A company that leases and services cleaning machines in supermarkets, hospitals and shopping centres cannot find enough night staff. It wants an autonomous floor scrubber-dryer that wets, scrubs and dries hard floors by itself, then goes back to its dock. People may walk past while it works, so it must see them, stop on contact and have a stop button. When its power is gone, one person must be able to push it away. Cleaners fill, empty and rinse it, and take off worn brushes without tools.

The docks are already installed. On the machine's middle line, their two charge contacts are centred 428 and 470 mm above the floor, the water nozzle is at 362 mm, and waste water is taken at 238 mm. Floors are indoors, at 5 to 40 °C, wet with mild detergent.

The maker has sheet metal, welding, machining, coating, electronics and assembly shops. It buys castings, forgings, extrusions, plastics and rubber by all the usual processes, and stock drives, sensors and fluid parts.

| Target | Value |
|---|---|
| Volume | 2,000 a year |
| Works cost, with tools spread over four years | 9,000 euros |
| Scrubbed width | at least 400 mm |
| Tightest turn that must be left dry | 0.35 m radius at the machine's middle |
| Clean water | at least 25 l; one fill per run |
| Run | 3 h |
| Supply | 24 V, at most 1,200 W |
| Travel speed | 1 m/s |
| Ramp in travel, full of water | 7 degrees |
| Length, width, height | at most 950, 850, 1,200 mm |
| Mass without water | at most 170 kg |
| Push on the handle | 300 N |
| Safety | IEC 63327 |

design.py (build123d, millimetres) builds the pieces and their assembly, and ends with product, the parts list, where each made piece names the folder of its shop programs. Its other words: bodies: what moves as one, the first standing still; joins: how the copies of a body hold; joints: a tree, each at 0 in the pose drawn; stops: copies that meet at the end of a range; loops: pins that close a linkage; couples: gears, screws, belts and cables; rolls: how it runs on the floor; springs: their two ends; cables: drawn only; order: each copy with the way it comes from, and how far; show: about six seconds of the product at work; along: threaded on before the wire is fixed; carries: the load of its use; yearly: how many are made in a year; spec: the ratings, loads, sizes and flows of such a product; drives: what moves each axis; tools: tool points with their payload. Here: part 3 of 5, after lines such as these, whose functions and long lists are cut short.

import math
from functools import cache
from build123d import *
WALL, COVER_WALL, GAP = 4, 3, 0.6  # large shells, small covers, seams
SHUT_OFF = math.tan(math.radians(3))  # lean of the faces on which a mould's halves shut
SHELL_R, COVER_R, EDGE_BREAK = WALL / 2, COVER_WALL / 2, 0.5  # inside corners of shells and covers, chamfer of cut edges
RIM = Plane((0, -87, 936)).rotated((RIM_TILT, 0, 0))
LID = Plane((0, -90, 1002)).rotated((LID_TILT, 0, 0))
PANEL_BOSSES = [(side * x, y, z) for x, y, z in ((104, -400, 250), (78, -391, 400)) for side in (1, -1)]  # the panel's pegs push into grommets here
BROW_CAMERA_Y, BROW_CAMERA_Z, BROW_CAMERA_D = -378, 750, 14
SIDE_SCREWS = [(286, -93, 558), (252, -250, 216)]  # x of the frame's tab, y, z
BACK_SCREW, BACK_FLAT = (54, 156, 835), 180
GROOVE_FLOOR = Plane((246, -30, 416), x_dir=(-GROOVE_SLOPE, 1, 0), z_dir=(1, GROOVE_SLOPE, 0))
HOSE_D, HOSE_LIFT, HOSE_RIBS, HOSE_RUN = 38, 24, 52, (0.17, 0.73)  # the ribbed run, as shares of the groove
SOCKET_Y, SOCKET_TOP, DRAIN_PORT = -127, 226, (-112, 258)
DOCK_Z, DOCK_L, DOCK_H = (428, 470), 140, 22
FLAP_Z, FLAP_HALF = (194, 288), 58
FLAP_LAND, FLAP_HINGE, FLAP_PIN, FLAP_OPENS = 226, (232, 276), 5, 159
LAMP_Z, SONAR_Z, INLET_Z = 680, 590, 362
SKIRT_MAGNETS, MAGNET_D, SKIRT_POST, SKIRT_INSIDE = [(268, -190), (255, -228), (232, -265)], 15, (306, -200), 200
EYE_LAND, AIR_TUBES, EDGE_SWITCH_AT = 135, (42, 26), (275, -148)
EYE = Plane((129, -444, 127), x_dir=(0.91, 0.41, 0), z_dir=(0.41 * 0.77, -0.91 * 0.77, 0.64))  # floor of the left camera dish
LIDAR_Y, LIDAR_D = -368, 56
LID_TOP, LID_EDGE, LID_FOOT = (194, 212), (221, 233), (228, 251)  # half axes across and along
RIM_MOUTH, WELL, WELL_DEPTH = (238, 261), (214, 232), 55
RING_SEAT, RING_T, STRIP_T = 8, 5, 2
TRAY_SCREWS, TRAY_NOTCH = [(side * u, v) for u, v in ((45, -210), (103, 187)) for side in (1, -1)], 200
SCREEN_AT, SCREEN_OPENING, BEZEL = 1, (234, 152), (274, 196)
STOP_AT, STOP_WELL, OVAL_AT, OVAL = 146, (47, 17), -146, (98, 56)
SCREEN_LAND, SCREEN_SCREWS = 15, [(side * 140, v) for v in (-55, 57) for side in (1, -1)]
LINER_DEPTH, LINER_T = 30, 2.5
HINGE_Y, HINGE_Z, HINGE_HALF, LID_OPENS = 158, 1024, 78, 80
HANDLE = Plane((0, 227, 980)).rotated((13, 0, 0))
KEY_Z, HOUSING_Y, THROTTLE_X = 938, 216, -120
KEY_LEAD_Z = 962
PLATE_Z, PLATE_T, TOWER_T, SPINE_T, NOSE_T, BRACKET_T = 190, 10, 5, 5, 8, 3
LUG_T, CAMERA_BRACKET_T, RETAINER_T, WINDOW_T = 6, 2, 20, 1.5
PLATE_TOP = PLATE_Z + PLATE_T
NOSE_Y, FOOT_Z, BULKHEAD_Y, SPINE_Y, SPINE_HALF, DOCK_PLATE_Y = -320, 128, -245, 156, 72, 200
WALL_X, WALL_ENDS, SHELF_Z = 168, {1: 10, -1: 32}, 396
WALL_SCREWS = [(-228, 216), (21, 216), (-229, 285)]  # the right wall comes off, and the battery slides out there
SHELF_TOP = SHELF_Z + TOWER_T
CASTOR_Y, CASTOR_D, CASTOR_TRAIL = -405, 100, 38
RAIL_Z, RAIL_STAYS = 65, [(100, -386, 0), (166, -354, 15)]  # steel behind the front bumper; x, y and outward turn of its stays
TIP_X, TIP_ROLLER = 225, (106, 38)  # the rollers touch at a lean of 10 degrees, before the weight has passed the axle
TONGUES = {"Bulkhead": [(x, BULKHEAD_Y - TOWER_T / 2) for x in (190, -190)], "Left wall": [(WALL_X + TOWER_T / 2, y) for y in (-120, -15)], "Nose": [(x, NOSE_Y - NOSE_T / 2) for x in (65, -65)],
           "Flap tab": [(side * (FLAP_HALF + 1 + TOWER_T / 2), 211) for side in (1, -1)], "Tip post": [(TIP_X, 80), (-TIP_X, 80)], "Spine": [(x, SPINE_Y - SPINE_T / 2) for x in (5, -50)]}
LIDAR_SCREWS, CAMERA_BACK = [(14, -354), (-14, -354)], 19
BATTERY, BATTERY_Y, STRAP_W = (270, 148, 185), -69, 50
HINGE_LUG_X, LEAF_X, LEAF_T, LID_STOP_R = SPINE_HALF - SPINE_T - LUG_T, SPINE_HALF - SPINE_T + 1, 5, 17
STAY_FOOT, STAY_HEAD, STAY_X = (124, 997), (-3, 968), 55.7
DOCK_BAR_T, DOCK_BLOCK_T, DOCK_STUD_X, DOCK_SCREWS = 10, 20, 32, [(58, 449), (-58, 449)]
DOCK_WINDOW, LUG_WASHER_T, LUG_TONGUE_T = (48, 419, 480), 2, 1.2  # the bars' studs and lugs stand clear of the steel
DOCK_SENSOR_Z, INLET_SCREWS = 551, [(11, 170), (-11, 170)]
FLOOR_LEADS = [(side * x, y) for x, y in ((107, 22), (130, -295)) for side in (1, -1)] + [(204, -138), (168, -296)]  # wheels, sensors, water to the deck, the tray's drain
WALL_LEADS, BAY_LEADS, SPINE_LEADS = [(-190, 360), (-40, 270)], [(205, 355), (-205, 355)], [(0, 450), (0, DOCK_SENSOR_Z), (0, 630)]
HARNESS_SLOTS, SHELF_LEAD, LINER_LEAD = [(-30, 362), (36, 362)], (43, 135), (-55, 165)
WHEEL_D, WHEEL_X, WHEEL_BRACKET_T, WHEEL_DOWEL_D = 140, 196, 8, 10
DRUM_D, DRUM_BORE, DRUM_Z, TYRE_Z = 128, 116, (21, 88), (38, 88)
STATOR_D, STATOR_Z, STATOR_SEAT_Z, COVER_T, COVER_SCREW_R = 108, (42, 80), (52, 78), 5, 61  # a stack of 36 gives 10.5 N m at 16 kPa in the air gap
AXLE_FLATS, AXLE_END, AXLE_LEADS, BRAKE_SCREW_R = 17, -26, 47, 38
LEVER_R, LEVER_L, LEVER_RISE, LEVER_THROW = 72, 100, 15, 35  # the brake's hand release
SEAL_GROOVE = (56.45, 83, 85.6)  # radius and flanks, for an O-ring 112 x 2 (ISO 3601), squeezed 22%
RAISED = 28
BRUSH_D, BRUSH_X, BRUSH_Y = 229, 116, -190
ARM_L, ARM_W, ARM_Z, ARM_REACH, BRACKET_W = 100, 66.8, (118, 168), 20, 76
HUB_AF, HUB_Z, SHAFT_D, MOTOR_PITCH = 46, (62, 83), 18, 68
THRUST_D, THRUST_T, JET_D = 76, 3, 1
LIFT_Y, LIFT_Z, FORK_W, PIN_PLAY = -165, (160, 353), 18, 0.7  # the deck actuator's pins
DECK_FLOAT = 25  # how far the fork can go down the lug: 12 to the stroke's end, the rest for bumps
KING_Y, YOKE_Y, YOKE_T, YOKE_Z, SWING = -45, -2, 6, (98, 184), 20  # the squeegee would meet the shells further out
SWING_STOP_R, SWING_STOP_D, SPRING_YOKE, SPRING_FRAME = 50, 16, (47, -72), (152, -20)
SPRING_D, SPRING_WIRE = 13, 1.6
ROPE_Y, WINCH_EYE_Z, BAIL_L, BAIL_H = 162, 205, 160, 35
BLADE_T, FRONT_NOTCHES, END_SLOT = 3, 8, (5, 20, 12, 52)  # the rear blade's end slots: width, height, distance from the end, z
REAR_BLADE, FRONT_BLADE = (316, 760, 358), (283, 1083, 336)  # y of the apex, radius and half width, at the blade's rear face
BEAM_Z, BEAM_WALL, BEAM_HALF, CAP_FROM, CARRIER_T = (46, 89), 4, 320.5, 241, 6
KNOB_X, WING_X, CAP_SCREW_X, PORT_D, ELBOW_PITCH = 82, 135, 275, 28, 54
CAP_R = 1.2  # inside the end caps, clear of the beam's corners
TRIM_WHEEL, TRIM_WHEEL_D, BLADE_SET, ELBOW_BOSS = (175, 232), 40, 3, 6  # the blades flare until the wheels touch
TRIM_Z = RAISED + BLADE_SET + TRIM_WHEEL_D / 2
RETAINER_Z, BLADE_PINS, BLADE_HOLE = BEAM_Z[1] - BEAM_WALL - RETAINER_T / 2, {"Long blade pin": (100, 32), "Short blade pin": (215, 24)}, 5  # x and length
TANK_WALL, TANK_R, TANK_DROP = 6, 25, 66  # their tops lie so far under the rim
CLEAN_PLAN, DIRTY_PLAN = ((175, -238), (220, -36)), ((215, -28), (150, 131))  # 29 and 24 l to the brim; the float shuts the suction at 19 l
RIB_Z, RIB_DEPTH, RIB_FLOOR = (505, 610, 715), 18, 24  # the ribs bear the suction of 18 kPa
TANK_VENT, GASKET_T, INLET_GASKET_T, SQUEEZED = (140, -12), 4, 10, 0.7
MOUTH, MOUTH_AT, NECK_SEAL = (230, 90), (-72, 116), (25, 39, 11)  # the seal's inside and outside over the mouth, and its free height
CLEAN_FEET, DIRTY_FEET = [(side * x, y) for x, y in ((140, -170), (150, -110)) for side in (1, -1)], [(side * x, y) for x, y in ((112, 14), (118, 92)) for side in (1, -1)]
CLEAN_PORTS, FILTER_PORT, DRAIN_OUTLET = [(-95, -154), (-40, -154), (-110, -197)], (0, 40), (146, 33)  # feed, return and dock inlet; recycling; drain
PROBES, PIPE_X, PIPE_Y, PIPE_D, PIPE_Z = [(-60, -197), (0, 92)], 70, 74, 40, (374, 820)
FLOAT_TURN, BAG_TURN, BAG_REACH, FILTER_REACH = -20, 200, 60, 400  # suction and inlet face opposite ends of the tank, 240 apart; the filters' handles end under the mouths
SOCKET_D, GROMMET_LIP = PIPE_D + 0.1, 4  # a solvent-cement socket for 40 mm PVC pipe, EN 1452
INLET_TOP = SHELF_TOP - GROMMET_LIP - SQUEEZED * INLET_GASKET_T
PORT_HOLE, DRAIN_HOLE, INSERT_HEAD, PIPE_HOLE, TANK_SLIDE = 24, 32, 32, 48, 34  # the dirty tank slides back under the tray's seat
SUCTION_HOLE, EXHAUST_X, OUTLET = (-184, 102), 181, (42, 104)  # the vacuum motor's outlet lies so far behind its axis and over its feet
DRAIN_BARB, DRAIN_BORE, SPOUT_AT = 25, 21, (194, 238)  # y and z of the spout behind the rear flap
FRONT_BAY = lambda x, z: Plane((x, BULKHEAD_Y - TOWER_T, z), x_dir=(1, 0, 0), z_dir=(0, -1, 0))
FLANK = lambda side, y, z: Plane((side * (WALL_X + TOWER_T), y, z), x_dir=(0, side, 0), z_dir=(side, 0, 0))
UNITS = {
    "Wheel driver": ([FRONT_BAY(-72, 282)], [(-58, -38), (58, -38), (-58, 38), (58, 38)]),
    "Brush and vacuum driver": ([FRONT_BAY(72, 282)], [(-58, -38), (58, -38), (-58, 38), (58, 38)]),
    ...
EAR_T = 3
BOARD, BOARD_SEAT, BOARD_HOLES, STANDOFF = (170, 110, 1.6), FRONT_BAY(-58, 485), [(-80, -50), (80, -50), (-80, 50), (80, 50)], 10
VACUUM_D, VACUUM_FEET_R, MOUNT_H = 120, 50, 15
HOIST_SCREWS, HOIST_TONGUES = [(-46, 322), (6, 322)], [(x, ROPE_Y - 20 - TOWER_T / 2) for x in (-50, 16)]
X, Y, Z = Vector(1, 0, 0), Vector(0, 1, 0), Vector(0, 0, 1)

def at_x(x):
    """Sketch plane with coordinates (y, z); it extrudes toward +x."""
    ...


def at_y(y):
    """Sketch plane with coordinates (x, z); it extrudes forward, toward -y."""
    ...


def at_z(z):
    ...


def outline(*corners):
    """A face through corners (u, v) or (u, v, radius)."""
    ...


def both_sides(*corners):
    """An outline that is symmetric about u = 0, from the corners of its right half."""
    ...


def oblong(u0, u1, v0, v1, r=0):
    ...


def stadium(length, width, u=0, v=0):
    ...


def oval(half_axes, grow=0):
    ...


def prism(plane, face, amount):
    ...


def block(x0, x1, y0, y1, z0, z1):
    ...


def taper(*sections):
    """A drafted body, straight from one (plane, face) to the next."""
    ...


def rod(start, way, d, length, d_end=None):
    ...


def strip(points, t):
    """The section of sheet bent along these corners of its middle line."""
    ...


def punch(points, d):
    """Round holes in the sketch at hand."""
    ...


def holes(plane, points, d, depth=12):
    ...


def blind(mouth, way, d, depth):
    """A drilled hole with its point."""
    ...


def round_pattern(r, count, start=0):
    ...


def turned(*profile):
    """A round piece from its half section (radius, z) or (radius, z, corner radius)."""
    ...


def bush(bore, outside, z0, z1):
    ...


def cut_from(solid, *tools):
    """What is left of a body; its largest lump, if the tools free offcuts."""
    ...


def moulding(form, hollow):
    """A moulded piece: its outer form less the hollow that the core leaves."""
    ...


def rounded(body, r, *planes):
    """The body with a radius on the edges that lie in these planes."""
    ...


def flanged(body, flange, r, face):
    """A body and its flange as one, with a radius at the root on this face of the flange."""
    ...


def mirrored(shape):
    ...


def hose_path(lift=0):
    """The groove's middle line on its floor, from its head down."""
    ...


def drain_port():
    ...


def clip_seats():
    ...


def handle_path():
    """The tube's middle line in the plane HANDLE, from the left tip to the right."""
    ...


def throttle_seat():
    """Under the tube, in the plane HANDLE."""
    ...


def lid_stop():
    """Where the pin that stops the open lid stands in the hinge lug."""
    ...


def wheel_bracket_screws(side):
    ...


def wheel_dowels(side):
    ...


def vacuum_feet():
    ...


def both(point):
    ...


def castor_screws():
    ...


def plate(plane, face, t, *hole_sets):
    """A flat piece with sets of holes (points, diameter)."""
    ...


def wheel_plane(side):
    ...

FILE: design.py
def make_brush():
    z0, r = RAISED, BRUSH_D / 2
    with BuildPart() as part:
        add(turned((22, z0 + 26), (r - 4, z0 + 26), (r - 4, z0 + 38, 3), (74, z0 + 41), (72, z0 + 34), (44, z0 + 34), (40, z0 + 55), (22, z0 + 55)))
        for radius, count in ((r - 5, 54), (r - 22, 36), (r - 42, 24)):  # tufts
            with Locations((0, 0, z0 + 13)):
                with PolarLocations(radius, count):
                    Box(10, 9, 26)
        with BuildSketch(at_z(z0 + 20)):
            RegularPolygon(HUB_AF / 2 + 0.2, 6, major_radius=False)
        extrude(amount=40, mode=Mode.SUBTRACT)
        with Locations((0, 0, HUB_Z[0] + 13)):  # barbs of the spring clip
            with PolarLocations(HUB_AF / 2 + 0.4, 3, 30):
                Box(2, 8, 1.8)
        with Locations((0, 0, z0 + 30)):  # the water runs through to the bristles
            with PolarLocations(64, 8):
                Cylinder(5, 12, mode=Mode.SUBTRACT)
    return part.part


def fork_end(z, way, throat):
    """A forked eye at z, whose throat lies so much further along the way."""
    body = block(-FORK_W / 2, FORK_W / 2, -9, 9, *sorted((z - 9 * way, z + (throat + 6) * way)))
    return body.cut(block(-3.3, 3.3, -10, 10, *sorted((z - 10 * way, z + throat * way))), rod((-20, 0, z), X, 8, 40))


def make_deck_actuator():
    top = LIFT_Z[1]
    with BuildPart() as part:
        add([rod((0, 0, 214), Z, 34, 90), prism(at_z(top - 60), stadium(38, 78, 0, -20), 34), rod((0, -40, 215), Z, 36, 80), fork_end(top, -1, 24)])
        add([socket((19, y, top - 43), X) for y in (-12, -30)])
        add(rod((0, 0, 200), Z, 18.2, 100), mode=Mode.SUBTRACT)
    return part.part


def make_deck_actuator_rod():
    with BuildPart() as part:
        add([rod((0, 0, LIFT_Z[0] + 40), Z, 18, 89), fork_end(LIFT_Z[0], 1, 12 + DECK_FLOAT)])
    return part.part


def make_nozzle(tee):
    """Its jet holds 0.4 to 1.6 bar in the line at 0.6 to 1.2 l/min for the two, so both brushes get the same water."""
    with BuildPart() as part:
        add([rod((0, 0, -6), Z, 10, 6), prism(at_z(0), outline(*round_pattern(8, 6)), 6), rod((0, 0, 6), Z, 13, 16), rod((20, 0, 15), -X, 13, 40 if tee else 20)])
        add([rod((0, 0, -6), Z, JET_D, 3), rod((0, 0, -3), Z, 5, 18), rod((20, 0, 15), -X, 8, 40 if tee else 20)], mode=Mode.SUBTRACT)
    return part.part


# ================================================================ squeegee
def king_pin_profile():
    """From its foot up; it is welded into the base plate."""
    return [(9.45, YOKE_Z[0] - 1.8), (9.95, YOKE_Z[0] - 1.3), (9.95, YOKE_Z[1] + 2.3), (15, YOKE_Z[1] + 2.3), (15, PLATE_Z), (10, PLATE_Z), (10, PLATE_TOP - 2), (9, PLATE_TOP - 1)]


def make_king_pin():
    profile = king_pin_profile()
    with BuildPart() as part:
        add(turned((0, profile[0][1]), *profile, (0, profile[-1][1])))
        add(blind((0, 0, profile[0][1]), Z, 8, 21), mode=Mode.SUBTRACT)
    return part.part


def make_yoke():
    (z0, z1), t = YOKE_Z, YOKE_T
    with BuildPart() as part:
        with BuildSketch(at_x(-32)):
            add(strip([(KING_Y, z0 + t / 2), (YOKE_Y - t / 2, z0 + t / 2), (YOKE_Y - t / 2, z1 - t / 2), (KING_Y, z1 - t / 2)], t))
        extrude(amount=64)
        with BuildSketch(at_z(z0)):
            add(both_sides((18, KING_Y - 22, 12), (32, KING_Y)))
        extrude(amount=t)
        with BuildSketch(at_z(z1 - t)):
            add(both_sides((32, KING_Y - 68, 15), (58, KING_Y - 36, 8), (58, KING_Y - 19, 6), (32, KING_Y)))
            SlotArc(CenterArc((0, KING_Y), SWING_STOP_R, 270 - SWING + 0.3, 2 * SWING - 0.6), SWING_STOP_D + 0.6, mode=Mode.SUBTRACT)
            punch(both(SPRING_YOKE), 6)
        extrude(amount=t)
        add(rod((0, KING_Y, z0), Z, 23, z1 - z0), mode=Mode.SUBTRACT)
    return part.part


def blade_y(blade, x, grow=0):
    """Where a blade's rear face lies, or a line so much behind it."""
    apex, r, _ = blade
    return apex - r + math.sqrt((r + grow) ** 2 - x * x)


def crescent(x0, x1, rear, front):
    """The strip from so far behind the rear blade to so far behind the front blade's rear face."""
    arc = lambda blade, grow, *xs: [Vector(x, blade_y(blade, x, grow)) for x in xs]
    a, b = arc(FRONT_BLADE, front, x0, (x0 + x1) / 2, x1), arc(REAR_BLADE, rear, x1, (x0 + x1) / 2, x0)
    return Face(Wire([Edge.make_three_point_arc(*a), Edge.make_line(a[2], b[0]), Edge.make_three_point_arc(*b), Edge.make_line(b[2], a[0])]))


def on_beam(x):
    return x, (blade_y(REAR_BLADE, x, -BLADE_T) + blade_y(FRONT_BLADE, x)) / 2


def beam_body(grow, x0, x1, z0, z1):
    """A body with draft, so far outside the blades at its top. The tool shuts on itself in the open ends, which lean more."""
    draft, end = (z1 - z0) * 0.018, (z1 - z0) * SHUT_OFF
    return taper((at_z(z0), crescent(x0 - end, x1 + end, grow + draft, -BLADE_T - grow - draft)), (at_z(z1), crescent(x0, x1, grow, -BLADE_T - grow)))


@cache
def beam_form():
    body = beam_body(BEAM_WALL, -BEAM_HALF, BEAM_HALF, *BEAM_Z)
    return body.fillet(2, [e for e in body.edges().group_by(Axis.Z)[-1] if e.length > 100])


@cache
def beam_hollow():
    bosses = [rod((x, on_beam(0)[1], BEAM_Z[1] - BEAM_WALL - ELBOW_BOSS), Z, 10, ELBOW_BOSS + 1, 10.6) for x in (ELBOW_PITCH / 2, -ELBOW_PITCH / 2)]
    return cut_from(beam_body(0, -BEAM_HALF - 9, BEAM_HALF + 9, BEAM_Z[0] - 2, BEAM_Z[1] - BEAM_WALL), *bosses), [rod((*on_beam(0), BEAM_Z[1] - 6), Z, PORT_D + 0.4, 8, PORT_D - 0.4)]


def beam_holes():
    return [(p, d) for point, d in ((on_beam(KNOB_X), 9), (on_beam(WING_X), 6.6), (on_beam(CAP_SCREW_X), 5.5), ((ELBOW_PITCH / 2, on_beam(0)[1]), 5)) for p in both(point)]


def make_beam():
    with BuildPart() as part:
        add(moulding(beam_form(), beam_hollow()))
        add([rod((*p, BEAM_Z[1] + 1), -Z, d, BEAM_WALL + ELBOW_BOSS + 2) for p, d in beam_holes()], mode=Mode.SUBTRACT)
    return part.part


def blade_holes(which):
    """The angles, from the blade's middle, of the holes by which it hangs on its pins."""
    return [math.degrees(math.asin(side * x / (which[1] - BLADE_T / 2))) for x, _ in BLADE_PINS.values() for side in (1, -1)]


def blade(which, notches):
    apex, r, reach = which
    half = math.degrees(math.asin(reach / r))
    with BuildPart() as part:
        with BuildSketch(Plane((0, apex - r, 0), x_dir=Vector(1, 0).rotate(Axis.Z, 90 - half), z_dir=Vector(0, -1).rotate(Axis.Z, 90 - half))):
            add(oblong(r - BLADE_T, r, RAISED, BEAM_Z[1] - BEAM_WALL))
        revolve(axis=Axis((0, apex - r, 0), Z), revolution_arc=2 * half)
        add([rod((0, apex + 1, RETAINER_Z), -Y, BLADE_HOLE, 5).rotate(Axis((0, apex - r, 0), Z), turn) for turn in blade_holes(which)], mode=Mode.SUBTRACT)
        if notches:  # the water comes in here
            with Locations((0, apex - r, RAISED)):
                with PolarLocations(r, notches, 90 - 0.8 * half, 1.6 * half, endpoint=True):
                    Box(12, 6, 16, mode=Mode.SUBTRACT)
        else:
            width, height, inset, z = END_SLOT
            turn = half - math.degrees(inset / (r - BLADE_T / 2))
            add([prism(at_y(apex + 1), oblong(-width / 2, width / 2, z - height / 2, z + height / 2), 5).rotate(Axis((0, apex - r, 0), Z), side * turn) for side in (1, -1)], mode=Mode.SUBTRACT)
    return part.part


def make_front_blade():
    return blade(FRONT_BLADE, FRONT_NOTCHES)


def make_rear_blade():
    return blade(REAR_BLADE, 0)


def retainer_blank():
    face = crescent(42, 290, -BLADE_T + 0.4, -0.4)
    return plate(at_z(-RETAINER_T / 2), face, RETAINER_T, ([on_beam(KNOB_X)], 8), ([on_beam(WING_X)], 6), ([on_beam(CAP_SCREW_X)], 5))


def make_retainer():
    """Both blades hang on its pins, and it wedges them in the beam, squeezing each by 0.4; the right one is turned over."""
    with BuildPart() as part:
        add(retainer_blank())
        add([rod((x, on_beam(x)[1] - length, 0), Y, 3.9, 2 * length) for x, length in BLADE_PINS.values()], mode=Mode.SUBTRACT)
    return part.part


def make_dowel(d, length):
    return turned((0, 0), (0.4 * d, 0), (d / 2, 0.1 * d), (d / 2, length - 0.1 * d), (0.4 * d, length), (0, length))


@cache
def end_cap_form():
    grow = BEAM_WALL + 2.7
    body = beam_body(grow, CAP_FROM, BEAM_HALF + 3.5, BEAM_Z[0] - 2, BEAM_Z[1] + 2.5)
    return body.fillet(3, body.edges().group_by(Axis.Z)[-1].sort_by(Axis.X)[1:])


@cache
def end_cap_hollow():
    blades = beam_body(0.3, CAP_FROM, BEAM_HALF + 20, BEAM_Z[0] - 6, BEAM_Z[1] - BEAM_WALL + 0.3)
    room = beam_body(BEAM_WALL + 0.2, CAP_FROM - 9, BEAM_HALF + 1, BEAM_Z[0] - 5, BEAM_Z[1])
    return room.fillet(CAP_R, room.edges().filter_by(lambda e: e.center().X > CAP_FROM and e.center().Z > BEAM_Z[0])), [blades, rod((*on_beam(CAP_SCREW_X), BEAM_Z[1] - 1), Z, 5.5, 6)]


def make_left_end_cap():
    return moulding(end_cap_form(), end_cap_hollow())


def make_right_end_cap():
    with BuildPart() as part:
        add(mirrored(make_left_end_cap()))
    return part.part


def carrier_blank():
    y0, ear = YOKE_Y + ARM_L + ARM_REACH - 16, BAIL_L / 2 + 11
    face = both_sides((44, y0, 6), (44, 140, 8), (ear, 151, 8), (ear, 190, 14), (192, 218, 12), (192, 250, 12), (112, 268, 10), (106, 314, 12), (44, 318, 8), (44, 268, 10))
    return plate(at_z(BEAM_Z[1]), face, CARRIER_T, (both(on_beam(KNOB_X)), 9), (both(TRIM_WHEEL), 8), (both((BAIL_L / 2, ROPE_Y)), 5.5), (both((62, 232)), 36))


def make_carrier():
    """Hands meet it at the knobs, so the outline and both windows are chamfered."""
    with BuildPart() as part:
        add(carrier_blank())
        chamfer([e for face in part.faces().filter_by(Plane.XY) for wire in face.wires() if wire.length > 100 for e in wire.edges()], EDGE_BREAK)
    return part.part


def make_suction_elbow():
    with BuildPart() as part:
        with BuildSketch():
            SlotOverall(ELBOW_PITCH + 16, 34)
            punch([(ELBOW_PITCH / 2, 0), (-ELBOW_PITCH / 2, 0)], 5.5)
        extrude(amount=6)
        for d, mode in ((34, Mode.ADD), (PORT_D, Mode.SUBTRACT)):
            turn = Solid.revolve(Face(Wire.make_circle(d / 2, at_z(22))), -90, Axis((-24, 0, 22), Y))
            add([rod((0, 0, 6 * (d > PORT_D)), Z, d, 22 - 6 * (d > PORT_D)), turn, rod((-24, 0, 46), -X, d + 6 * (d > PORT_D), 36)], mode=mode)
    return part.part


def make_trim_fork():
    z = TRIM_Z
    with BuildPart() as part:
        add([block(-12, 12, -9, 9, z - 7, z + 27), rod((0, 0, z + 27), Z, 8, 40)])
        add(block(-9, 9, -10, 10, z - 8, z + 23), mode=Mode.SUBTRACT)
        add(rod((-12, 0, z), X, 6, 24))
    return part.part


def make_trim_wheel():
    return turned((3.1, -8.8), (TRIM_WHEEL_D / 2, -8.8, 4), (TRIM_WHEEL_D / 2, 8.8, 4), (3.1, 8.8))


def make_star_knob(stud):
    """Star knob 32 with an M8 stud of that length, or with a tapped bush."""
    with BuildPart() as part:
        add(turned((0, 0), (8, 0), (8, 9), (16, 12), (16, 21, 3), (0, 21)))
        with Locations((0, 0, 16)):
            with PolarLocations(18, 7):
                Cylinder(4.5, 14, mode=Mode.SUBTRACT)
        add(rod((0, 0, 0), -Z, 8, stud) if stud else rod((0, 0, 0), Z, 8, 12), mode=Mode.ADD if stud else Mode.SUBTRACT)
    return part.part


def make_wing_screw():
    with BuildPart() as part:
        add([rod((0, 0, 0), -Z, 6, 20), rod((0, 0, 0), Z, 14, 9, 12), prism(at_y(3), both_sides((8, 2), (18, 6, 2), (18, 17, 4), (4, 13)), 6)])
    return part.part


def make_bail():
    """The rope's pulley runs along it, so the squeegee swings without being lifted."""
    top = BAIL_H - 4
    with BuildPart() as part:
        with BuildLine(Plane.XZ) as line:
            FilletPolyline((-BAIL_L / 2, 0), (-BAIL_L / 2, top), (BAIL_L / 2, top), (BAIL_L / 2, 0), radius=10)
        with BuildSketch(Plane((-BAIL_L / 2, 0, 0))):
            Circle(4)
        sweep(path=line.wire())
        add([rod((x, 0, 0), Z, 5, 12) for x in (BAIL_L / 2, -BAIL_L / 2)], mode=Mode.SUBTRACT)
    return part.part


def make_hoist():
    with BuildPart() as part:
        add([rod((0, 0, 224), Z, 30, 84), prism(at_z(305), oblong(-58, 18, -20, 17, 8), 35), rod((-40, 0, 245), Z, 32, 62)] + [socket((18, 0, z), X) for z in (314, 330)])
        add([rod((0, 0, 220), Z, 16.2, 90)] + [rod((x, -20, z), Y, 5, 12) for x, z in HOIST_SCREWS], mode=Mode.SUBTRACT)
    return part.part


def make_hoist_rod():
    with BuildPart() as part:
        add(rod((0, 0, WINCH_EYE_Z - 8), Z, 16, 105))
        add(rod((-10, 0, WINCH_EYE_Z), X, 6, 20), mode=Mode.SUBTRACT)
    return part.part


def spring_ends(side):
    """From the yoke's post to the frame's."""
    return Vector(side * SPRING_YOKE[0], SPRING_YOKE[1], YOKE_Z[1] - YOKE_T - 9), Vector(side * SPRING_FRAME[0], SPRING_FRAME[1], PLATE_Z - 8)


def spring_length():
    a, b = spring_ends(1)
    return round((b - a).length - 10)


def make_centring_spring():
    """It lies between its posts, and its hooks reach on round them."""
    return bush(SPRING_D - 2 * SPRING_WIRE, SPRING_D, 0, spring_length())


# ================================================================ tanks
def tank_rib(y, way, z, wall):
    """A groove across the tank's front or back, which stands in as a rib."""
    lean = math.tan(math.radians(30))
    half = [(RIB_DEPTH + wall, RIB_FLOOR / 2 + wall * lean, 6 + wall), (wall, RIB_FLOOR / 2 + (RIB_DEPTH + wall) * lean, 9 - wall), (wall, 40, 0), (-5, 40, 0)]
    corners = [(y + way * depth, z + side * v, r) for side in (1, -1) for depth, v, r in half[::side]]
    return prism(at_x(-250), outline(*corners), 500)


def is_crease(solid, edge):
    a, b = [face.normal_at(edge @ 0.5) for face in solid.faces() if edge in face.edges()]
    return a.get_angle(b) > 3


def tank_body(plan, wall=0):
    (x0, y0), (x1, y1) = plan
    slant = wall * math.hypot(x1 - x0, y1 - y0) / (y1 - y0)
    lean = wall * (x1 - x0) / (y1 - y0)
    with BuildPart() as part:
        with BuildSketch(at_z(SHELF_TOP + wall)):
            add(both_sides((x0 - slant + lean, y0 + wall), (x1 - slant - lean, y1 - wall)))
        extrude(amount=600)
        split(bisect_by=RIM.offset(-TANK_DROP - wall), keep=Keep.BOTTOM)
        fillet(part.edges(), TANK_R - wall)
        add([tank_rib(y, way, z, wall) for y, way in ((y0, 1), (y1, -1)) for z in RIB_Z], mode=Mode.SUBTRACT)
        if not wall:
            fillet([e for e in part.edges() if is_crease(part.part, e)], TANK_WALL)
    return part.solid()


def tank_holes(clean):
    """Place, diameter and countersink."""
    feet, ports = (CLEAN_FEET, CLEAN_PORTS + PROBES[:1]) if clean else (DIRTY_FEET, [FILTER_PORT] + PROBES[1:])
    pipes = [] if clean else [(DRAIN_OUTLET, DRAIN_HOLE, 0)] + [(p, PIPE_HOLE, 0) for p in both((PIPE_X, PIPE_Y))]
    return [(p, PORT_HOLE, INSERT_HEAD) for p in feet] + [(p, PORT_HOLE, 0) for p in ports] + pipes


def tank(clean):
    plan = CLEAN_PLAN if clean else DIRTY_PLAN
    with BuildPart() as part:
        add(tank_body(plan))
        add(tank_body(plan, TANK_WALL), mode=Mode.SUBTRACT)
        with BuildSketch(RIM.offset(-TANK_DROP)):
            add([stadium(*MOUTH, 0, MOUTH_AT[not clean])] + [stadium(6, 6, *TANK_VENT)] * clean)
        extrude(amount=-TANK_WALL - 2, mode=Mode.SUBTRACT)
        add([rod((*p, SHELF_TOP - 1), Z, d, TANK_WALL + 2) for p, d, _ in tank_holes(clean)], mode=Mode.SUBTRACT)
        add([rod((*p, SHELF_TOP), Z, sink, (sink - d) / 2, d) for p, d, sink in tank_holes(clean) if sink], mode=Mode.SUBTRACT)
    return part.part


def make_clean_tank():
    return tank(True)


def make_dirty_tank():
    return tank(False)


@cache
def tank_lid_form():
    """z = 0 is the tank's top. It is drawn as the suction, 340 N, pulls it on its gasket; the clean tank's only lies there"""
    (length, width), seat = MOUTH, at_z(SQUEEZED * GASKET_T)
    plug = rounded(taper((at_z(-16), stadium(length - 3, width - 3)), (seat, stadium(length - 2, width - 2))), COVER_R + 2.5, at_z(-16))
    return flanged(plug, prism(seat, stadium(length + 22, width + 22), 2.5), COVER_R, seat)


@cache
def tank_lid_hollow():
    length, width = MOUTH
    dish = taper((at_z(-13.5), stadium(length - 8, width - 8)), (at_z(6), stadium(length - 7, width - 7)))
    fin = taper((at_z(-14), stadium(120, 3)), (at_z(4), stadium(119, 2.2)))  # to lift it by
    return rounded(cut_from(dish, fin), COVER_R, at_z(-13.5))


def make_tank_lid():
    return moulding(tank_lid_form(), tank_lid_hollow())


def make_tank_gasket():
    with BuildPart() as part:
        with BuildSketch():
            SlotOverall(MOUTH[0] + 20, MOUTH[1] + 20)
            SlotOverall(MOUTH[0] - 2, MOUTH[1] - 2, mode=Mode.SUBTRACT)
        extrude(amount=GASKET_T)
    return part.part


def make_inlet_gasket():
    """It seals the vacuum motor to the tank's grommet."""
    return bush(PIPE_D, PIPE_D + 14, 0, INLET_GASKET_T)


def make_standpipe():
    return bush(PIPE_D - 4, PIPE_D, 0, PIPE_Z[1] - PIPE_Z[0])


def make_pipe_grommet():
    r, t = PIPE_HOLE / 2, TANK_WALL
    return turned((PIPE_D / 2 - 0.7, -GROMMET_LIP), (r + 3, -GROMMET_LIP), (r + 3, 0), (r + 0.2, 0), (r + 0.2, t), (r + 1.5, t), (r - 1, t + 6), (PIPE_D / 2 - 0.7, t + 6))


def make_tank_insert():
    """Its cone is spun into the countersink, and welds there."""
    r, head = PORT_HOLE / 2, INSERT_HEAD / 2
    return turned((4, 0), (head, 0), (r, head - r), (r, 18, 4), (0, 18), (0, 15), (4, 15))


def make_tank_fitting(barb, nipple=0, hole=PORT_HOLE):
    """With a nipple, it takes a strainer on M20 x 1.5."""
    r, top = hole / 2, TANK_WALL + 1
    end = [(10, top), (10, top + nipple)] if nipple else []
    return turned((barb / 2 - 2, -26), (barb / 2, -26), (barb / 2, -3), (r + 1.5, -3), (r + 1.5, 0), (r, 0), (r, top), *end, (barb / 2 - 2, top + nipple))


def make_level_probe():
    r = PORT_HOLE / 2
    return turned((0, -14), (6, -14), (6, -3), (r + 1.5, -3), (r + 1.5, 0), (r, 0), (r, 8), (4, 8), (4, 150), (11, 150, 3), (11, 180, 3), (4, 180), (4, 380), (0, 380))


def make_filter(d, length):
    """It is screwed off its nipple by the handle, and lifted out through the tank's mouth."""
    r = d / 2
    with BuildPart() as part:
        add(turned((10, 0), (r, 0), (r, length, 3), (3, length), (3, FILTER_REACH - 4), (0, FILTER_REACH - 4), (0, length - 1.5), (r - 1.5, length - 1.5), (r - 1.5, 14), (10, 13)))
        add(rod((0, -25, FILTER_REACH - 4), Y, 8, 50))
    return part.part


def return_bend(reach, d):
    """A gooseneck's body or its bore, with the socket for the standpipe."""
    return [Solid.revolve(Face(Wire.make_circle(d / 2)), 180, Axis((reach / 2, 0, 0), Y)), rod((0, 0, -15), Z, max(d, SOCKET_D), 15)]


def make_float_valve():
    """The cage hangs under the gooseneck's mouth: its ball floats up and shuts the suction."""
    with BuildPart() as part:
        for d, mode in ((PIPE_D + 5, Mode.ADD), (PIPE_D - 4, Mode.SUBTRACT)):
            add([*return_bend(50, d), rod((50, 0, 0), -Z, d, 30 + d)], mode=mode)
        with Locations((50, 0, -36)):
            with PolarLocations(20, 8):
                Box(10, 8, 52, mode=Mode.SUBTRACT)
    return part.part


def make_inlet_bend():
    with BuildPart() as part:
        for d, mode in ((PIPE_D + 5, Mode.ADD), (PIPE_D - 4, Mode.SUBTRACT)):
            add([*return_bend(BAG_REACH, d), rod((BAG_REACH, 0, 0), -Z, d, 30)], mode=mode)
    return part.part


def make_filter_bag():
    """It is screwed on the bend's mouth, and comes out to be emptied."""
    r = PIPE_D / 2 + 2.5
    return turned((0, -190), (r + 4, -190, 6), (r + 4, 0), (r, 0), (r, -187, 3), (0, -187))


def make_vacuum_motor():
    z0, r = PLATE_TOP + MOUNT_H, VACUUM_D / 2
    with BuildPart() as part:
        add(turned((0, z0), (r, z0), (r, z0 + 8), (38, z0 + 8), (38, z0 + 70), (r, z0 + 76), (r, z0 + 140, 8), (27, z0 + 146), (27, INLET_TOP), (PIPE_D / 2 + 1.5, INLET_TOP), (PIPE_D / 2 + 1.5, z0 + 140), (0, z0 + 140)))
        add([rod((25, OUTLET[0], z0 + OUTLET[1]), X, 32, 60), socket((-38, 0, z0 + 35), -X)])
        add(rod((55, OUTLET[0], z0 + OUTLET[1]), X, 27, 30), mode=Mode.SUBTRACT)
        add(holes(at_z(z0), round_pattern(VACUUM_FEET_R, 3), 5, 9), mode=Mode.SUBTRACT)
    return part.part


def make_muffler():
    """An elbow from the vacuum motor's outlet down to the exhaust hose; its origin is the corner."""
    with BuildPart() as part:
        for d, mode in ((42, Mode.ADD), (31, Mode.SUBTRACT)):
            add([Solid.revolve(Face(Wire.make_circle(d / 2, at_x(-22))), 90, Axis((-22, 0, -22), Y)), rod((-22, 0, 0), -X, d, 26), rod((0, 0, -22), -Z, d, 14)], mode=mode)
    return part.part


def make_rubber_mount():
    return turned((0, 8), (2.5, 8), (2.5, 0), (8, 0), (8, MOUNT_H), (2.5, MOUNT_H), (2.5, MOUNT_H + 7), (0, MOUNT_H + 7))


def make_drain_hose():
    path, (t0, t1) = hose_path(HOSE_LIFT), HOSE_RUN
    loop = lambda t, d: Wire.make_circle(d / 2, Plane(path @ t, x_dir=GROOVE_FLOOR.z_dir, z_dir=path % t))
    steps = [(-0.03, 38), (-0.025, 42), (0.01, 42), (0.012, 39), (0.11, 39), (0.112, 43), (0.15, 43)]
    steps += [(t0 + (t1 - t0) * k / (2 * HOSE_RIBS), HOSE_D - 5 * (k % 2)) for k in range(2 * HOSE_RIBS + 1)] + [(t1 + 0.045, HOSE_D - 2)]
    with BuildPart() as part:
        add(Solid.make_loft([loop(max(t, 0) + 0.0001 * k * (t <= 0), d).moved(Location(path % 0 * min(t, 0) * path.length)) for k, (t, d) in enumerate(steps)], ruled=True))
        add([Solid.make_sphere(HOSE_D / 2 - 0.5, Plane(drain_port(), z_dir=X)), rod(drain_port(), -X, HOSE_D - 3, 40)])
        add(rod(drain_port(), -X, DRAIN_BARB + 0.4, 40), mode=Mode.SUBTRACT)
    return part.part


def make_hose_clip():
    r = HOSE_D / 2 - 0.4
    with BuildPart() as part:
        with BuildSketch(at_x(-4)):
            with Locations((0, HOSE_LIFT)):
                Circle(r + 2)
            add(oblong(-6, 6, 0, HOSE_LIFT))
            with Locations((0, HOSE_LIFT)):
                Circle(r, mode=Mode.SUBTRACT)
            add(oblong(-30, 30, HOSE_LIFT + 8, 60), mode=Mode.SUBTRACT)
        extrude(amount=8)
        add(turned((1.8, 0), (2.9, 0), (2.9, -WALL - 0.1), (3.5, -WALL - 0.1), (2.5, -8), (1.8, -8)))  # barbed stem
    return part.part


def make_blanking_cap():
    return turned((0, 0.1), (9.7, 0.1), (9.7, -9), (10.4, -9), (11.5, -WALL - 0.5), (10.9, -WALL - 0.5), (10.9, 0.1), (21, 0.1), (21, 4, 2), (0, 4))


def make_water_inlet():
    with BuildPart() as part:
        add([block(-20, 20, 159, 180, INLET_Z - 14, SHELF_Z), rod((0, 180, INLET_Z), Y, 26, 22), rod((0, 202, INLET_Z), Y, 18, 44), rod((-20, 169, INLET_Z), -X, 12, 20)])
        add([rod((0, 169, INLET_Z), Y, 12, 80)] + [rod((x, y, SHELF_Z), -Z, 5, 12) for x, y in INLET_SCREWS], mode=Mode.SUBTRACT)
    return part.part


# ================================================================ bought electrics and fluid parts
def unit(name, *bodies):
    """A unit on a foot that takes its screws."""
    pattern = UNITS[name][1]
    us, vs = [p[0] for p in pattern], [p[1] for p in pattern]
    with BuildPart() as part:
        with BuildSketch():
            add(oblong(min(us) - 7, max(us) + 7, min(vs) - 7, max(vs) + 7, 3))
            punch(pattern, 4.5)
        extrude(amount=EAR_T)
        add(list(bodies))
    return part.part


def finned(length, width, height, pitch=8):
    count = int(length / pitch) - 1
    return block(-length / 2, length / 2, -width / 2, width / 2, 0, height).cut(*[block(u - 2, u + 2, -width, width, height - 8, height + 1) for u in (pitch * (k - (count - 1) / 2) for k in range(count))])


def plug_room(mouth, way):
    """The keyed hollow that takes a lead's plug."""
    return prism(Plane(mouth, z_dir=way), outline((-4, -4), (4, -4), (4, 2), (2, 4), (-4, 4)), -5)


def socket(at, way):
    return prism(Plane(at, z_dir=way).offset(-1), oblong(-6, 6, -6, 6, 2), 7).cut(plug_room(Vector(at) + way * 6, way))


def barbed(body, *ports):
    """A fluid unit with its hose tails (start, way, length), bored through."""
    return body.fuse(*[rod(p, way, DRAIN_BARB, length) for p, way, length in ports]).cut(*[rod(Vector(p) - way * 8, way, DRAIN_BORE, length + 8) for p, way, length in ports])


def make_motor_driver(name):
    return unit(name, finned(104, 84, 40), block(-46, 46, 42, 54, 4, 20).cut(*[plug_room((13 * k, 48, 20), Z) for k in range(-3, 4)]))


def make_converter():
    return unit("Converter", finned(56, 50, 28), *[socket((u, 25, 12), Y) for u in (-10, 10)])


def make_contactor():
    return unit("Contactor", rod((0, 0, 0), Z, 44, 52), rod((-11, 0, 52), Z, 6, 12), rod((11, 0, 52), Z, 6, 12), socket((0, -22, 30), -Y))


def make_fuse_block():
    blades, midis = [block(-27, -9, v - 2.5, v + 2.5, 20, 32) for v in (-18, -6, 6, 18)], [block(u - 6, u + 6, -30, 0, 20, 28) for u in (6, 24)]
    studs = [rod((u, v, 20), Z, 6, 12) for u, v in [(u, v) for u in (-24, 0, 24) for v in (-39, 39)] + [(6, 6), (24, 6)]]
    return unit("Fuse block", block(-33, 33, -45, 45, 0, 20), *blades, *midis, *studs)


def make_computer():
    ports = [((u, -63, 12), -Y) for u in (28, 40, 55)] + [((-20, -63, 25), -Y), ((0, 63, 12), Y), ((30, 63, 30), Y)] + [((side * 92, v, 20), X * side) for side in (1, -1) for v in (-35, -15, 5)]
    return unit("Computer", finned(184, 126, 52).cut(*[plug_room(*port) for port in ports]))


def make_router():
    return unit("Router", block(-50, 50, -22, 22, 0, 26), rod((-38, 22, 15), Y, 9, 14), rod((38, 22, 15), Y, 9, 14))


def make_bumper_switch():
    return unit("Bumper switch", block(-15, 15, -28, 28, 0, 20), rod((15, -18, 10), X, 4, 8), socket((-15, 0, 10), -X))


def make_edge_switch():
    """z = 0 lies on the skirt's flange."""
    with BuildPart() as part:
        add([block(-10, 10, -17, 17, -16, 0), rod((0, -17, -9), -Y, 4, 6), socket((0, 0, -16), -Z)])
    return part.part

def make_drop_sensor():
    """Its window looks 15 degrees down under the hem, at the floor 290 ahead of the castor; braked from 1 m/s, the machine runs 210."""
    return unit("Drop sensor", prism(at_x(-13), outline((-8, 0), (9, 0), (9, 10), (6, 22), (-8, 22)), 26), socket((0, -8, 12), -Y))


def make_dock_relay():
    return unit("Dock relay", block(-15, 15, -15, 15, 0, 30), *[socket((u, 15, z), Y) for u, z in ((-7, 10), (7, 10), (-7, 23))], socket((7, -15, 17), -Y))


def make_pump():
    return unit("Pump", block(-24, 4, -24, 24, 0, 12), rod((-62, 0, 30), X, 46, 80), block(18, 56, -26, 26, 4, 56), rod((40, -38, 30), Y, 10, 76), socket((-45, 0, 53), Z))


def make_feed_valve():
    return unit("Feed valve", block(-14, 14, -18, 18, 0, 26), rod((-30, 0, 14), X, 10, 60), rod((0, 0, 26), Z, 28, 32), socket((13.5, 0, 44), X))


def make_drain_valve():
    """Without power it leads to the capped hand hose; driven, to the dock's spout."""
    z, reach = DRAIN_PORT[1] - PLATE_TOP, 69
    body = rod((0, 0, 0), Z, 40, 36).fuse(rod((0, 0, 36), Z, 46, 48), rod((0, 0, z), X, 30, reach + 15)).cut(rod((0, 0, z), X, DRAIN_BORE, reach + 8))
    return unit("Drain valve", barbed(body, ((0, 0, z), Z, 58), ((0, 0, z), Y, 48), ((reach, 0, z), -Y, 40)), block(10, 24, 8, 22, 0, EAR_T), socket((20, 0, 18), X))


def make_hose_union():
    """The hand hose is pushed on its spigot from outside, so a pull on it goes into the frame."""
    body = rod((0, 0, 0), Z, 20, 26).fuse(rod((0, 0, 26), Z, 32, 47), rod((0, 0, 73), Z, DRAIN_BARB + 1.4, 30)).cut(rod((0, 0, 32), Z, DRAIN_BORE, 80))
    return unit("Hose union", barbed(body, ((0, 0, 42), X, 45)), block(-7, 7, -22, 0, 0, 12))


def make_drain_spout():
    z = SPOUT_AT[1] - PLATE_TOP
    body = block(-20, 8, -7, 7, 0, z - 12).fuse(rod((0, -14, z), Y, 32, 58)).cut(rod((0, -10, z), Y, DRAIN_BARB, 60))
    return unit("Drain spout", barbed(body, ((8, 0, z), X, 37)))


def make_trip_switch():
    return unit("Trip switch", block(-20, 20, -15, 15, 0, 42), block(-4, 4, -5, 5, -PLATE_T - 12, 0))


def make_charge_socket():
    top = SOCKET_TOP - PLATE_TOP
    return unit("Charge socket", block(7, 56, -18, 18, 0, top), prism(at_x(56), oblong(-18, 18, 0, top, 4), 3))


def make_speaker():
    return unit("Speaker", block(-8, -5, -14, 14, 0, 100), rod((-16, 0, 108), X, 30, 12), rod((-6, 0, 108), X, 54, 16))


def make_rfid_reader():
    return unit("RFID reader", block(-22, 22, -14, 14, 0, 82))


def make_battery():
    length, width, height = BATTERY
    with BuildPart() as part:
        with BuildSketch():
            RectangleRounded(length, width, 8)
        extrude(amount=height)
        add([rod((x, width / 2, 60), Y, 14, 10) for x in (-110, -70)] + [block(-45, -20, width / 2, width / 2 + 8, 52, 68)])  # poles, and the socket for CAN and the key
        add([rod((x, width / 2, 60), Y, 10, 10) for x in (-5, 15)])  # charge port, dead until a charger is found
    return part.part


def make_lidar():
    r = LIDAR_D / 2
    with BuildPart() as part:
        add(turned((0, 0), (r, 0), (r, 20, 2), (r - 6, 20), (r - 6, 23), (r - 3, 52, 3), (0, 52)))
        add([rod((x, y - LIDAR_Y, 0), Z, 4, 8) for x, y in LIDAR_SCREWS], mode=Mode.SUBTRACT)
    return part.part


def make_depth_camera():
    with BuildPart() as part:
        with BuildSketch(at_z(-CAMERA_BACK)):
            SlotOverall(70, 19)
        extrude(amount=CAMERA_BACK - 3.4)
        add([rod((u, 0, -3.4), -Z, d, 1.2) for u, d in ((-22, 10), (-10, 7), (2, 10), (21, 11))] + [rod((u, 0, -CAMERA_BACK), Z, 3, 7) for u in (-18, 18)], mode=Mode.SUBTRACT)
    return part.part


def make_colour_camera():
    return turned((0, -26), (10, -26), (10, -15), (BROW_CAMERA_D / 2 - 0.03, -15), (BROW_CAMERA_D / 2 - 0.03, 0, 1), (3.5, 0), (3, -1.5), (0, -1.5))


def make_dock_sensor():
    with BuildPart() as part:
        add(block(-19, 19, -5, 5, 0, 19))
        add([rod((u, 0, 0), Z, 4, 9) for u in (-11, 11)], mode=Mode.SUBTRACT)
    return part.part


def make_stud_device(d, length):
    """The rear lamp and the ultrasonic sensor: a barrel on an M8 stud, with a nut behind the plate."""
    return turned((0, -12), (4, -12), (4, 0), (d / 2, 0), (d / 2, length, 1.5), (0, length))


def make_screen():
    length, width = SCREEN_OPENING
    with BuildPart() as part:
        with BuildSketch(at_z(-19)):
            RectangleRounded(length + 20, width + 20, 7)
        extrude(amount=18)
        with BuildSketch(at_z(-SCREEN_LAND - 2)):
            add([oblong(-147, 147, v - SCREEN_AT - 7, v - SCREEN_AT + 7, 4) for _, v in SCREEN_SCREWS[::2]])
            punch([(u, v - SCREEN_AT) for u, v in SCREEN_SCREWS], 4.8)
        extrude(amount=2)
    return part.part


def make_light_strip():
    """It lies under the ring, and shines up through it."""
    with BuildPart() as part:
        with BuildSketch():
            add(oval(RIM_MOUTH, -COVER_R))
            add(oval(LID_FOOT, 1.5), mode=Mode.SUBTRACT)
            add(oblong(-HINGE_HALF - 20, HINGE_HALF + 20, 0, 300), mode=Mode.SUBTRACT)
        extrude(amount=STRIP_T)
    return part.part


def make_panel_switch_body(collar):
    """A 22 mm panel switch with its contact blocks; z = 0 is the panel's face."""
    with BuildPart() as part:
        add([turned((0, -14), (11, -14), (11, 0), (14.7, 0), (14.7, collar, 1.2), (9.2, collar), (9.2, -1), (0, -1)), block(-7.5, 7.5, -7.5, 7.5, -44, -14)])
    return part.part


def make_panel_nut():
    return bush(22, 29, -6, 0)


def make_stop_head():
    with BuildPart() as part:
        add(turned((0, 5), (9, 5), (9, 17), (19, 17), (19, 27), (20, 28), (20, 37, 4), (0, 38)))
        with Locations((0, 0, 31)):
            with PolarLocations(20.6, 24):
                Cylinder(1.2, 8, mode=Mode.SUBTRACT)
    return part.part


def make_stop_collar():
    return bush(STOP_WELL[0] + 1, 68, 0, 0.6)


def make_key():
    with BuildPart() as part:
        add([rod((0, 0, -0.9), Z, 18.2, 7), prism(at_x(-1), both_sides((4, 6), (4, 12), (11, 15, 3), (11, 32, 6)), 2)])
        add(rod((-2, 0, 27), X, 5, 4), mode=Mode.SUBTRACT)
    return part.part


def stay_eye(x):
    return rod((x, 0, -3), Z, 12, 6).cut(rod((x, 0, -3), Z, 6.1, 6))


def make_stay_tube():
    with BuildPart() as part:
        add([stay_eye(0), rod((5, 0, 0), X, 5.8, 11), rod((16, 0, 0), X, 15, 90)])
        add(rod((30, 0, 0), X, 6.1, 80), mode=Mode.SUBTRACT)
    return part.part


def make_stay_rod():
    with BuildPart() as part:
        add([stay_eye(0), rod((-5, 0, 0), -X, 5.9, 89)])
    return part.part


# ================================================================ screws and nuts
CAP_HEADS = {3: (5.5, 3, 2.5), 4: (7, 4, 3), 5: (8.5, 5, 4), 6: (10, 6, 5), 8: (13, 8, 6)}  # diameter, height, socket
SHOULDER_SIZES = {6: (5, 6, 10, 4.5), 8: (6, 6, 13, 5.5)}  # thread, its length, head's diameter and height
BUTTON_HEADS = {4: (7.6, 2.2, 2.5), 5: (9.5, 2.75, 3), 6: (10.5, 3.3, 4), 8: (14, 4.4, 5)}


def hexagon(across, z0, z1):
    return prism(at_z(z0), outline(*round_pattern(across / math.sqrt(3), 6)), z1 - z0)


@cache
def make_screw(standard):
    kind, size = standard.split()
    d, length = (float(v) for v in size.lstrip("M").split("x"))
    across, high, socket = {"ISO4762": CAP_HEADS, "ISO7380": BUTTON_HEADS, "TAPPING": {4.2: (8, 3.4, 2.5)}}[kind][d]
    tip = (0.4, -length, 3.3) if kind == "TAPPING" else (0.38 * d, -length, 0.12 * d)
    crown = [(across / 2, high, 0.3)] if kind == "ISO4762" else [(across / 2, 0.3 * high), (0.75 * socket, high)]
    with BuildPart() as part:
        add(turned((0, -length), tip[:2], (d / 2, tip[2] - length), (d / 2, 0), (across / 2, 0), *crown, (0, high)))
        add(hexagon(socket, 0.45 * high, high), mode=Mode.SUBTRACT)
    return part.part


def make_shoulder_screw(d, length):
    """z = 0 is the shoulder's end."""
    thread, reach, across, high = SHOULDER_SIZES[d]
    with BuildPart() as part:
        add(turned((0, -reach), (thread / 2, -reach), (thread / 2, 0), (d / 2, 0), (d / 2, length), (across / 2, length), (across / 2, length + high, 0.6), (0, length + high)))
        add(hexagon(d / 2, length + 0.4 * high, length + d), mode=Mode.SUBTRACT)
    return part.part


def make_nut(d, across, high):
    with BuildPart() as part:
        add(hexagon(across, 0, high))
        add(rod((0, 0, 0), Z, d, high), mode=Mode.SUBTRACT)
    return part.part


def make_standoff(d, across, length, stud):
    with BuildPart() as part:
        add([hexagon(across, 0, length), rod((0, 0, 0), -Z, d, stud)])
        add(rod((0, 0, length), -Z, d, 0.7 * length), mode=Mode.SUBTRACT)
    return part.part


# ================================================================ where the pieces lie
def facing(point, way, across=None):
    return Plane(point, x_dir=across, z_dir=way).location


def spots(plane, points, height=0, under=False):
    """Places on a plane, looking out of it or, under it, the other way."""
    return [plane.location * Pos(u, v, height) * Rot(180 * under, 0, 0) for u, v in points]


SIDES, HALF_TURN = (1, -1), Rot(0, 0, 180)
WHEELS = [wheel_plane(side).location for side in SIDES]
BRUSHES = [Pos(side * BRUSH_X, BRUSH_Y, 0) for side in SIDES]
CAMERAS = [EYE.location, facing(both(tuple(EYE.origin))[1], both(tuple(EYE.z_dir))[1], -Vector(both(tuple(EYE.x_dir))[1]))]
CAMERA_SEATS = [facing(c.position, Z, Plane(c).x_dir) for c in CAMERAS]
DECK_PIVOT_Y, DRAG_PIVOT_Y = NOSE_Y + ARM_REACH, YOKE_Y + ARM_REACH
ARMS = [Pos(0, y, z) for y in (DECK_PIVOT_Y, DRAG_PIVOT_Y) for z in ARM_Z]
ARM_EYES = [arm.position + Y * reach for arm in ARMS for reach in (0, ARM_L)]
ARM_PINS = [facing((BRACKET_W / 2, p.Y, p.Z), X) for p in ARM_EYES]
FORK_PINS = [facing((FORK_W / 2, LIFT_Y, z), X) for z in LIFT_Z]
CASTOR = Pos(0, CASTOR_Y, FOOT_Z)
TANK_TOP, TANK_FLOOR = RIM.offset(-TANK_DROP), at_z(SHELF_TOP)
STAY_WAY = Vector(0, STAY_FOOT[0] - STAY_HEAD[0], STAY_FOOT[1] - STAY_HEAD[1]).normalized()
STOP_SEAT, KEY_SEAT = LID.location * Pos(0, STOP_AT, -STOP_WELL[1]), facing((0, HOUSING_Y, KEY_Z), Y, X)
LINER_Z = -LINER_DEPTH - LINER_T
DOCK_STUDS = [(x, z) for z in DOCK_Z for x in (DOCK_STUD_X, -DOCK_STUD_X)]
DOCK_FACE = lambda y: Plane((0, y, 0), x_dir=-X, z_dir=Y)
HANDLE_TIP, HANDLE_WAY = handle_path()[1:]
FOOT_PIN, HEAD_PIN = facing((HINGE_LUG_X, *STAY_FOOT), -X), facing((LEAF_X, *STAY_HEAD), -X)
SEAL_Z = sum(SEAL_GROOVE[1:]) / 2
INLET_BEND, THROTTLE = Pos(-PIPE_X, PIPE_Y, PIPE_Z[1]) * Rot(0, 0, BAG_TURN), HANDLE.location * throttle_seat().location

PLACES = {
    "Frame tab": [Pos(x, y, z) for x, y, z in both((SIDE_SCREWS[1][0] - TOWER_T / 2, *SIDE_SCREWS[1][1:]))] + [Pos(TOWER_T / 2 - WALL_X, y, z) * Rot(turn, 0, 0) for (y, z), turn in zip(WALL_SCREWS, (0, 0, -90))],
    "Skirt post": [Pos(0, SKIRT_POST[1], 0), Pos(0, SKIRT_POST[1], 0) * HALF_TURN],
    "Flap tab": [Pos(x, 0, 0) for x, _ in TONGUES["Flap tab"]],
    "Flap pin": [facing((side * (FLAP_HALF - 4), *FLAP_HINGE), X * side) for side in SIDES],
    "Bumper rail": [Location(), Pos(0, 0, 2 * RAIL_Z + NOSE_T) * Rot(0, 180, 0)],
    "Rail stay": [Pos(side * x, y, 0) * Rot(0, 0, side * turn) for side in SIDES for x, y, turn in RAIL_STAYS],
    "Tip post": [Pos(side * TIP_X, 0, 0) for side in SIDES],
    "Tip roller": [facing((side * (TIP_X + NOSE_T / 2), *TIP_ROLLER), X * side) for side in SIDES],
    "Wheel dowel": spots(at_z(PLATE_Z - WHEEL_BRACKET_T), wheel_dowels(1) + wheel_dowels(-1)),
    "Brake lever": [wheel * Pos(0, LEVER_R, 0) * Rot(0, 0, turn) for wheel, turn in zip(WHEELS, (180 - LEVER_RISE, LEVER_RISE))],
    "Edge switch": spots(at_z(PLATE_Z - COVER_WALL), both(EDGE_SWITCH_AT)),
    "Skirt magnet": spots(at_z(PLATE_Z - COVER_WALL), [(side * x, y) for side in SIDES for x, y in SKIRT_MAGNETS]),
    "Arm bracket": [Pos(0, NOSE_Y, 0), Pos(0, DECK_PIVOT_Y + ARM_L + ARM_REACH, 0) * HALF_TURN, Pos(0, YOKE_Y, 0), Pos(0, DRAG_PIVOT_Y + ARM_L + ARM_REACH, 0) * HALF_TURN],
    "Hinge lug": [Pos(HINGE_LUG_X, 0, 0), Pos(-HINGE_LUG_X - LUG_T, 0, 0)],
    "Lid stop": [facing((side * HINGE_LUG_X, *lid_stop()), X * side) for side in SIDES],
    "Wheel bracket": [Location(), HALF_TURN],
    "Axle nut": [wheel * Pos(0, 0, -WHEEL_BRACKET_T) * Rot(180, 0, 0) for wheel in WHEELS],
    "Arm bush": [facing((side * ARM_W / 2, p.Y, p.Z), X * side) for p in ARM_EYES for side in SIDES],
    "Pin clip": [pin * Pos(0, 0, -grip - PIN_PLAY - 0.925) for pins, grip in ((ARM_PINS, BRACKET_W), (FORK_PINS, FORK_W)) for pin in pins],
    "Hub washer": [brush * Pos(0, 0, HUB_Z[0] - 2) for brush in BRUSHES],
    "Yoke bush": spots(at_z(YOKE_Z[1]), [(0, KING_Y)]) + spots(at_z(YOKE_Z[0]), [(0, KING_Y)], under=True),
    "Spring post": spots(at_z(YOKE_Z[1] - YOKE_T), both(SPRING_YOKE), under=True) + spots(at_z(PLATE_Z), both(SPRING_FRAME), under=True),
    "Centring spring": [facing(a + (b - a).normalized() * 5, b - a) for a, b in map(spring_ends, SIDES)],
    "Retainer": [Pos(0, 0, RETAINER_Z) * Rot(0, turn, 0) for turn in (0, 180)],
    **{name: [facing((u, v - length / 2, RETAINER_Z), Y) for u, v in both(on_beam(x))] for name, (x, length) in BLADE_PINS.items()},
    "Squeegee knob": spots(at_z(BEAM_Z[1] + CARRIER_T), both(on_beam(KNOB_X))),
    "Wing screw": spots(at_z(BEAM_Z[1]), both(on_beam(WING_X))),
    "Trim fork": spots(at_z(0), both(TRIM_WHEEL)),
    "Trim wheel": [facing((x, y, TRIM_Z), X) for x, y in both(TRIM_WHEEL)],
    "Trim nut": spots(at_z(BEAM_Z[1] + CARRIER_T), both(TRIM_WHEEL)),
    "Trim knob": spots(at_z(TRIM_Z + 55), both(TRIM_WHEEL)),
    "Tank lid": spots(TANK_TOP, [(0, v) for v in MOUTH_AT]),
    "Tank insert": spots(TANK_FLOOR, CLEAN_FEET + DIRTY_FEET),
    "Neck seal": spots(RIM, [(0, v) for v in MOUTH_AT], (-TANK_DROP - WELL_DEPTH - COVER_WALL - NECK_SEAL[2]) / 2),
    "Tray washer": spots(RIM, TRAY_SCREWS, -WELL_DEPTH),
    "Tank fitting": spots(TANK_FLOOR, CLEAN_PORTS[2:]),
    "Strainer fitting": spots(TANK_FLOOR, [*CLEAN_PORTS[:2], FILTER_PORT]),
    "Mesh filter": spots(TANK_FLOOR, CLEAN_PORTS[:1], TANK_WALL + 1),
    "Filter": spots(TANK_FLOOR, [CLEAN_PORTS[1], FILTER_PORT], TANK_WALL + 1),
    "Level probe": spots(TANK_FLOOR, PROBES),
    "Pipe grommet": spots(TANK_FLOOR, both((PIPE_X, PIPE_Y))),
    "Standpipe": spots(at_z(PIPE_Z[0]), both((PIPE_X, PIPE_Y))),
    "Rubber mount": spots(at_z(PLATE_TOP), vacuum_feet()),
    "Board standoff": spots(BOARD_SEAT, BOARD_HOLES),
    "Shell standoff": spots(DOCK_FACE(SPINE_Y), both(BACK_SCREW[::2])),
    "Dock bar": spots(DOCK_FACE(DOCK_PLATE_Y + DOCK_BLOCK_T), [(0, z) for z in DOCK_Z]),
    "Bar sleeve": spots(DOCK_FACE(DOCK_PLATE_Y), DOCK_STUDS),
    "Lug washer": spots(at_y(DOCK_PLATE_Y), DOCK_STUDS[::2]),
    "Bar lug": [place * HALF_TURN for place in spots(at_y(DOCK_PLATE_Y), DOCK_STUDS[::2], LUG_WASHER_T)],
    "Bar washer": spots(at_y(DOCK_PLATE_Y), DOCK_STUDS[1::2]) + spots(at_y(DOCK_PLATE_Y), DOCK_STUDS[::2], LUG_WASHER_T + LUG_TONGUE_T),
    "Stud nut": spots(at_y(DOCK_PLATE_Y - TOWER_T), [(0, LAMP_Z), (0, SONAR_Z)]),
    "Floor grommet": spots(at_z(PLATE_TOP), FLOOR_LEADS),
    "Wall grommet": [FLANK(1, y, z).location for y, z in WALL_LEADS] + [FRONT_BAY(x, z).location for x, z in BAY_LEADS] + spots(DOCK_FACE(SPINE_Y), SPINE_LEADS),
    "Harness grommet": [FRONT_BAY(x, z).location for x, z in HARNESS_SLOTS],
    "Shelf grommet": spots(TANK_FLOOR, [SHELF_LEAD]),
    "Exhaust grommet": spots(at_z(PLATE_TOP), [(EXHAUST_X, PIPE_Y + OUTLET[0])]),
    "Panel grommet": [facing(p, -Y) for p in PANEL_BOSSES],
    "Key grommet": spots(at_y(SPINE_Y - SPINE_T), [(0, KEY_LEAD_Z)]),
    "Liner grommet": spots(LID, [LINER_LEAD], LINER_Z, True),
    "Tube plug": [HANDLE.location * facing((side * HANDLE_TIP.X, HANDLE_TIP.Y), (side * HANDLE_WAY.X, HANDLE_WAY.Y)) for side in SIDES],
    "Lid pivot": [facing((side * (HINGE_LUG_X + LUG_T), HINGE_Y, HINGE_Z), X * side) for side in SIDES],
    "Switch nut": [STOP_SEAT * Pos(0, 0, -COVER_WALL), KEY_SEAT * Pos(0, 0, -2.5)],
    "Hose clip": [seat.location for seat in clip_seats()],
    **{name: [seat.location for seat in seats] for name, (seats, _) in UNITS.items()},
}

SCREWS = {
    "Castor screw, thread lock": ("ISO4762 M8x12", spots(at_z(FOOT_Z - 3), castor_screws(), under=True)),
    "Wheel bracket screw, thread lock": ("ISO7380 M8x20", spots(at_z(PLATE_TOP), [p for side in SIDES for p in wheel_bracket_screws(side)])),
    "Brake screw, thread lock": ("ISO4762 M5x16", [p for side in SIDES for p in spots(wheel_plane(side), round_pattern(BRAKE_SCREW_R, 3, 90), -WHEEL_BRACKET_T, True)]),
    "Wheel cover screw, thread lock": ("ISO4762 M3x10", [p for side in SIDES for p in spots(wheel_plane(side), round_pattern(COVER_SCREW_R, 8), DRUM_Z[1] + COVER_T)]),
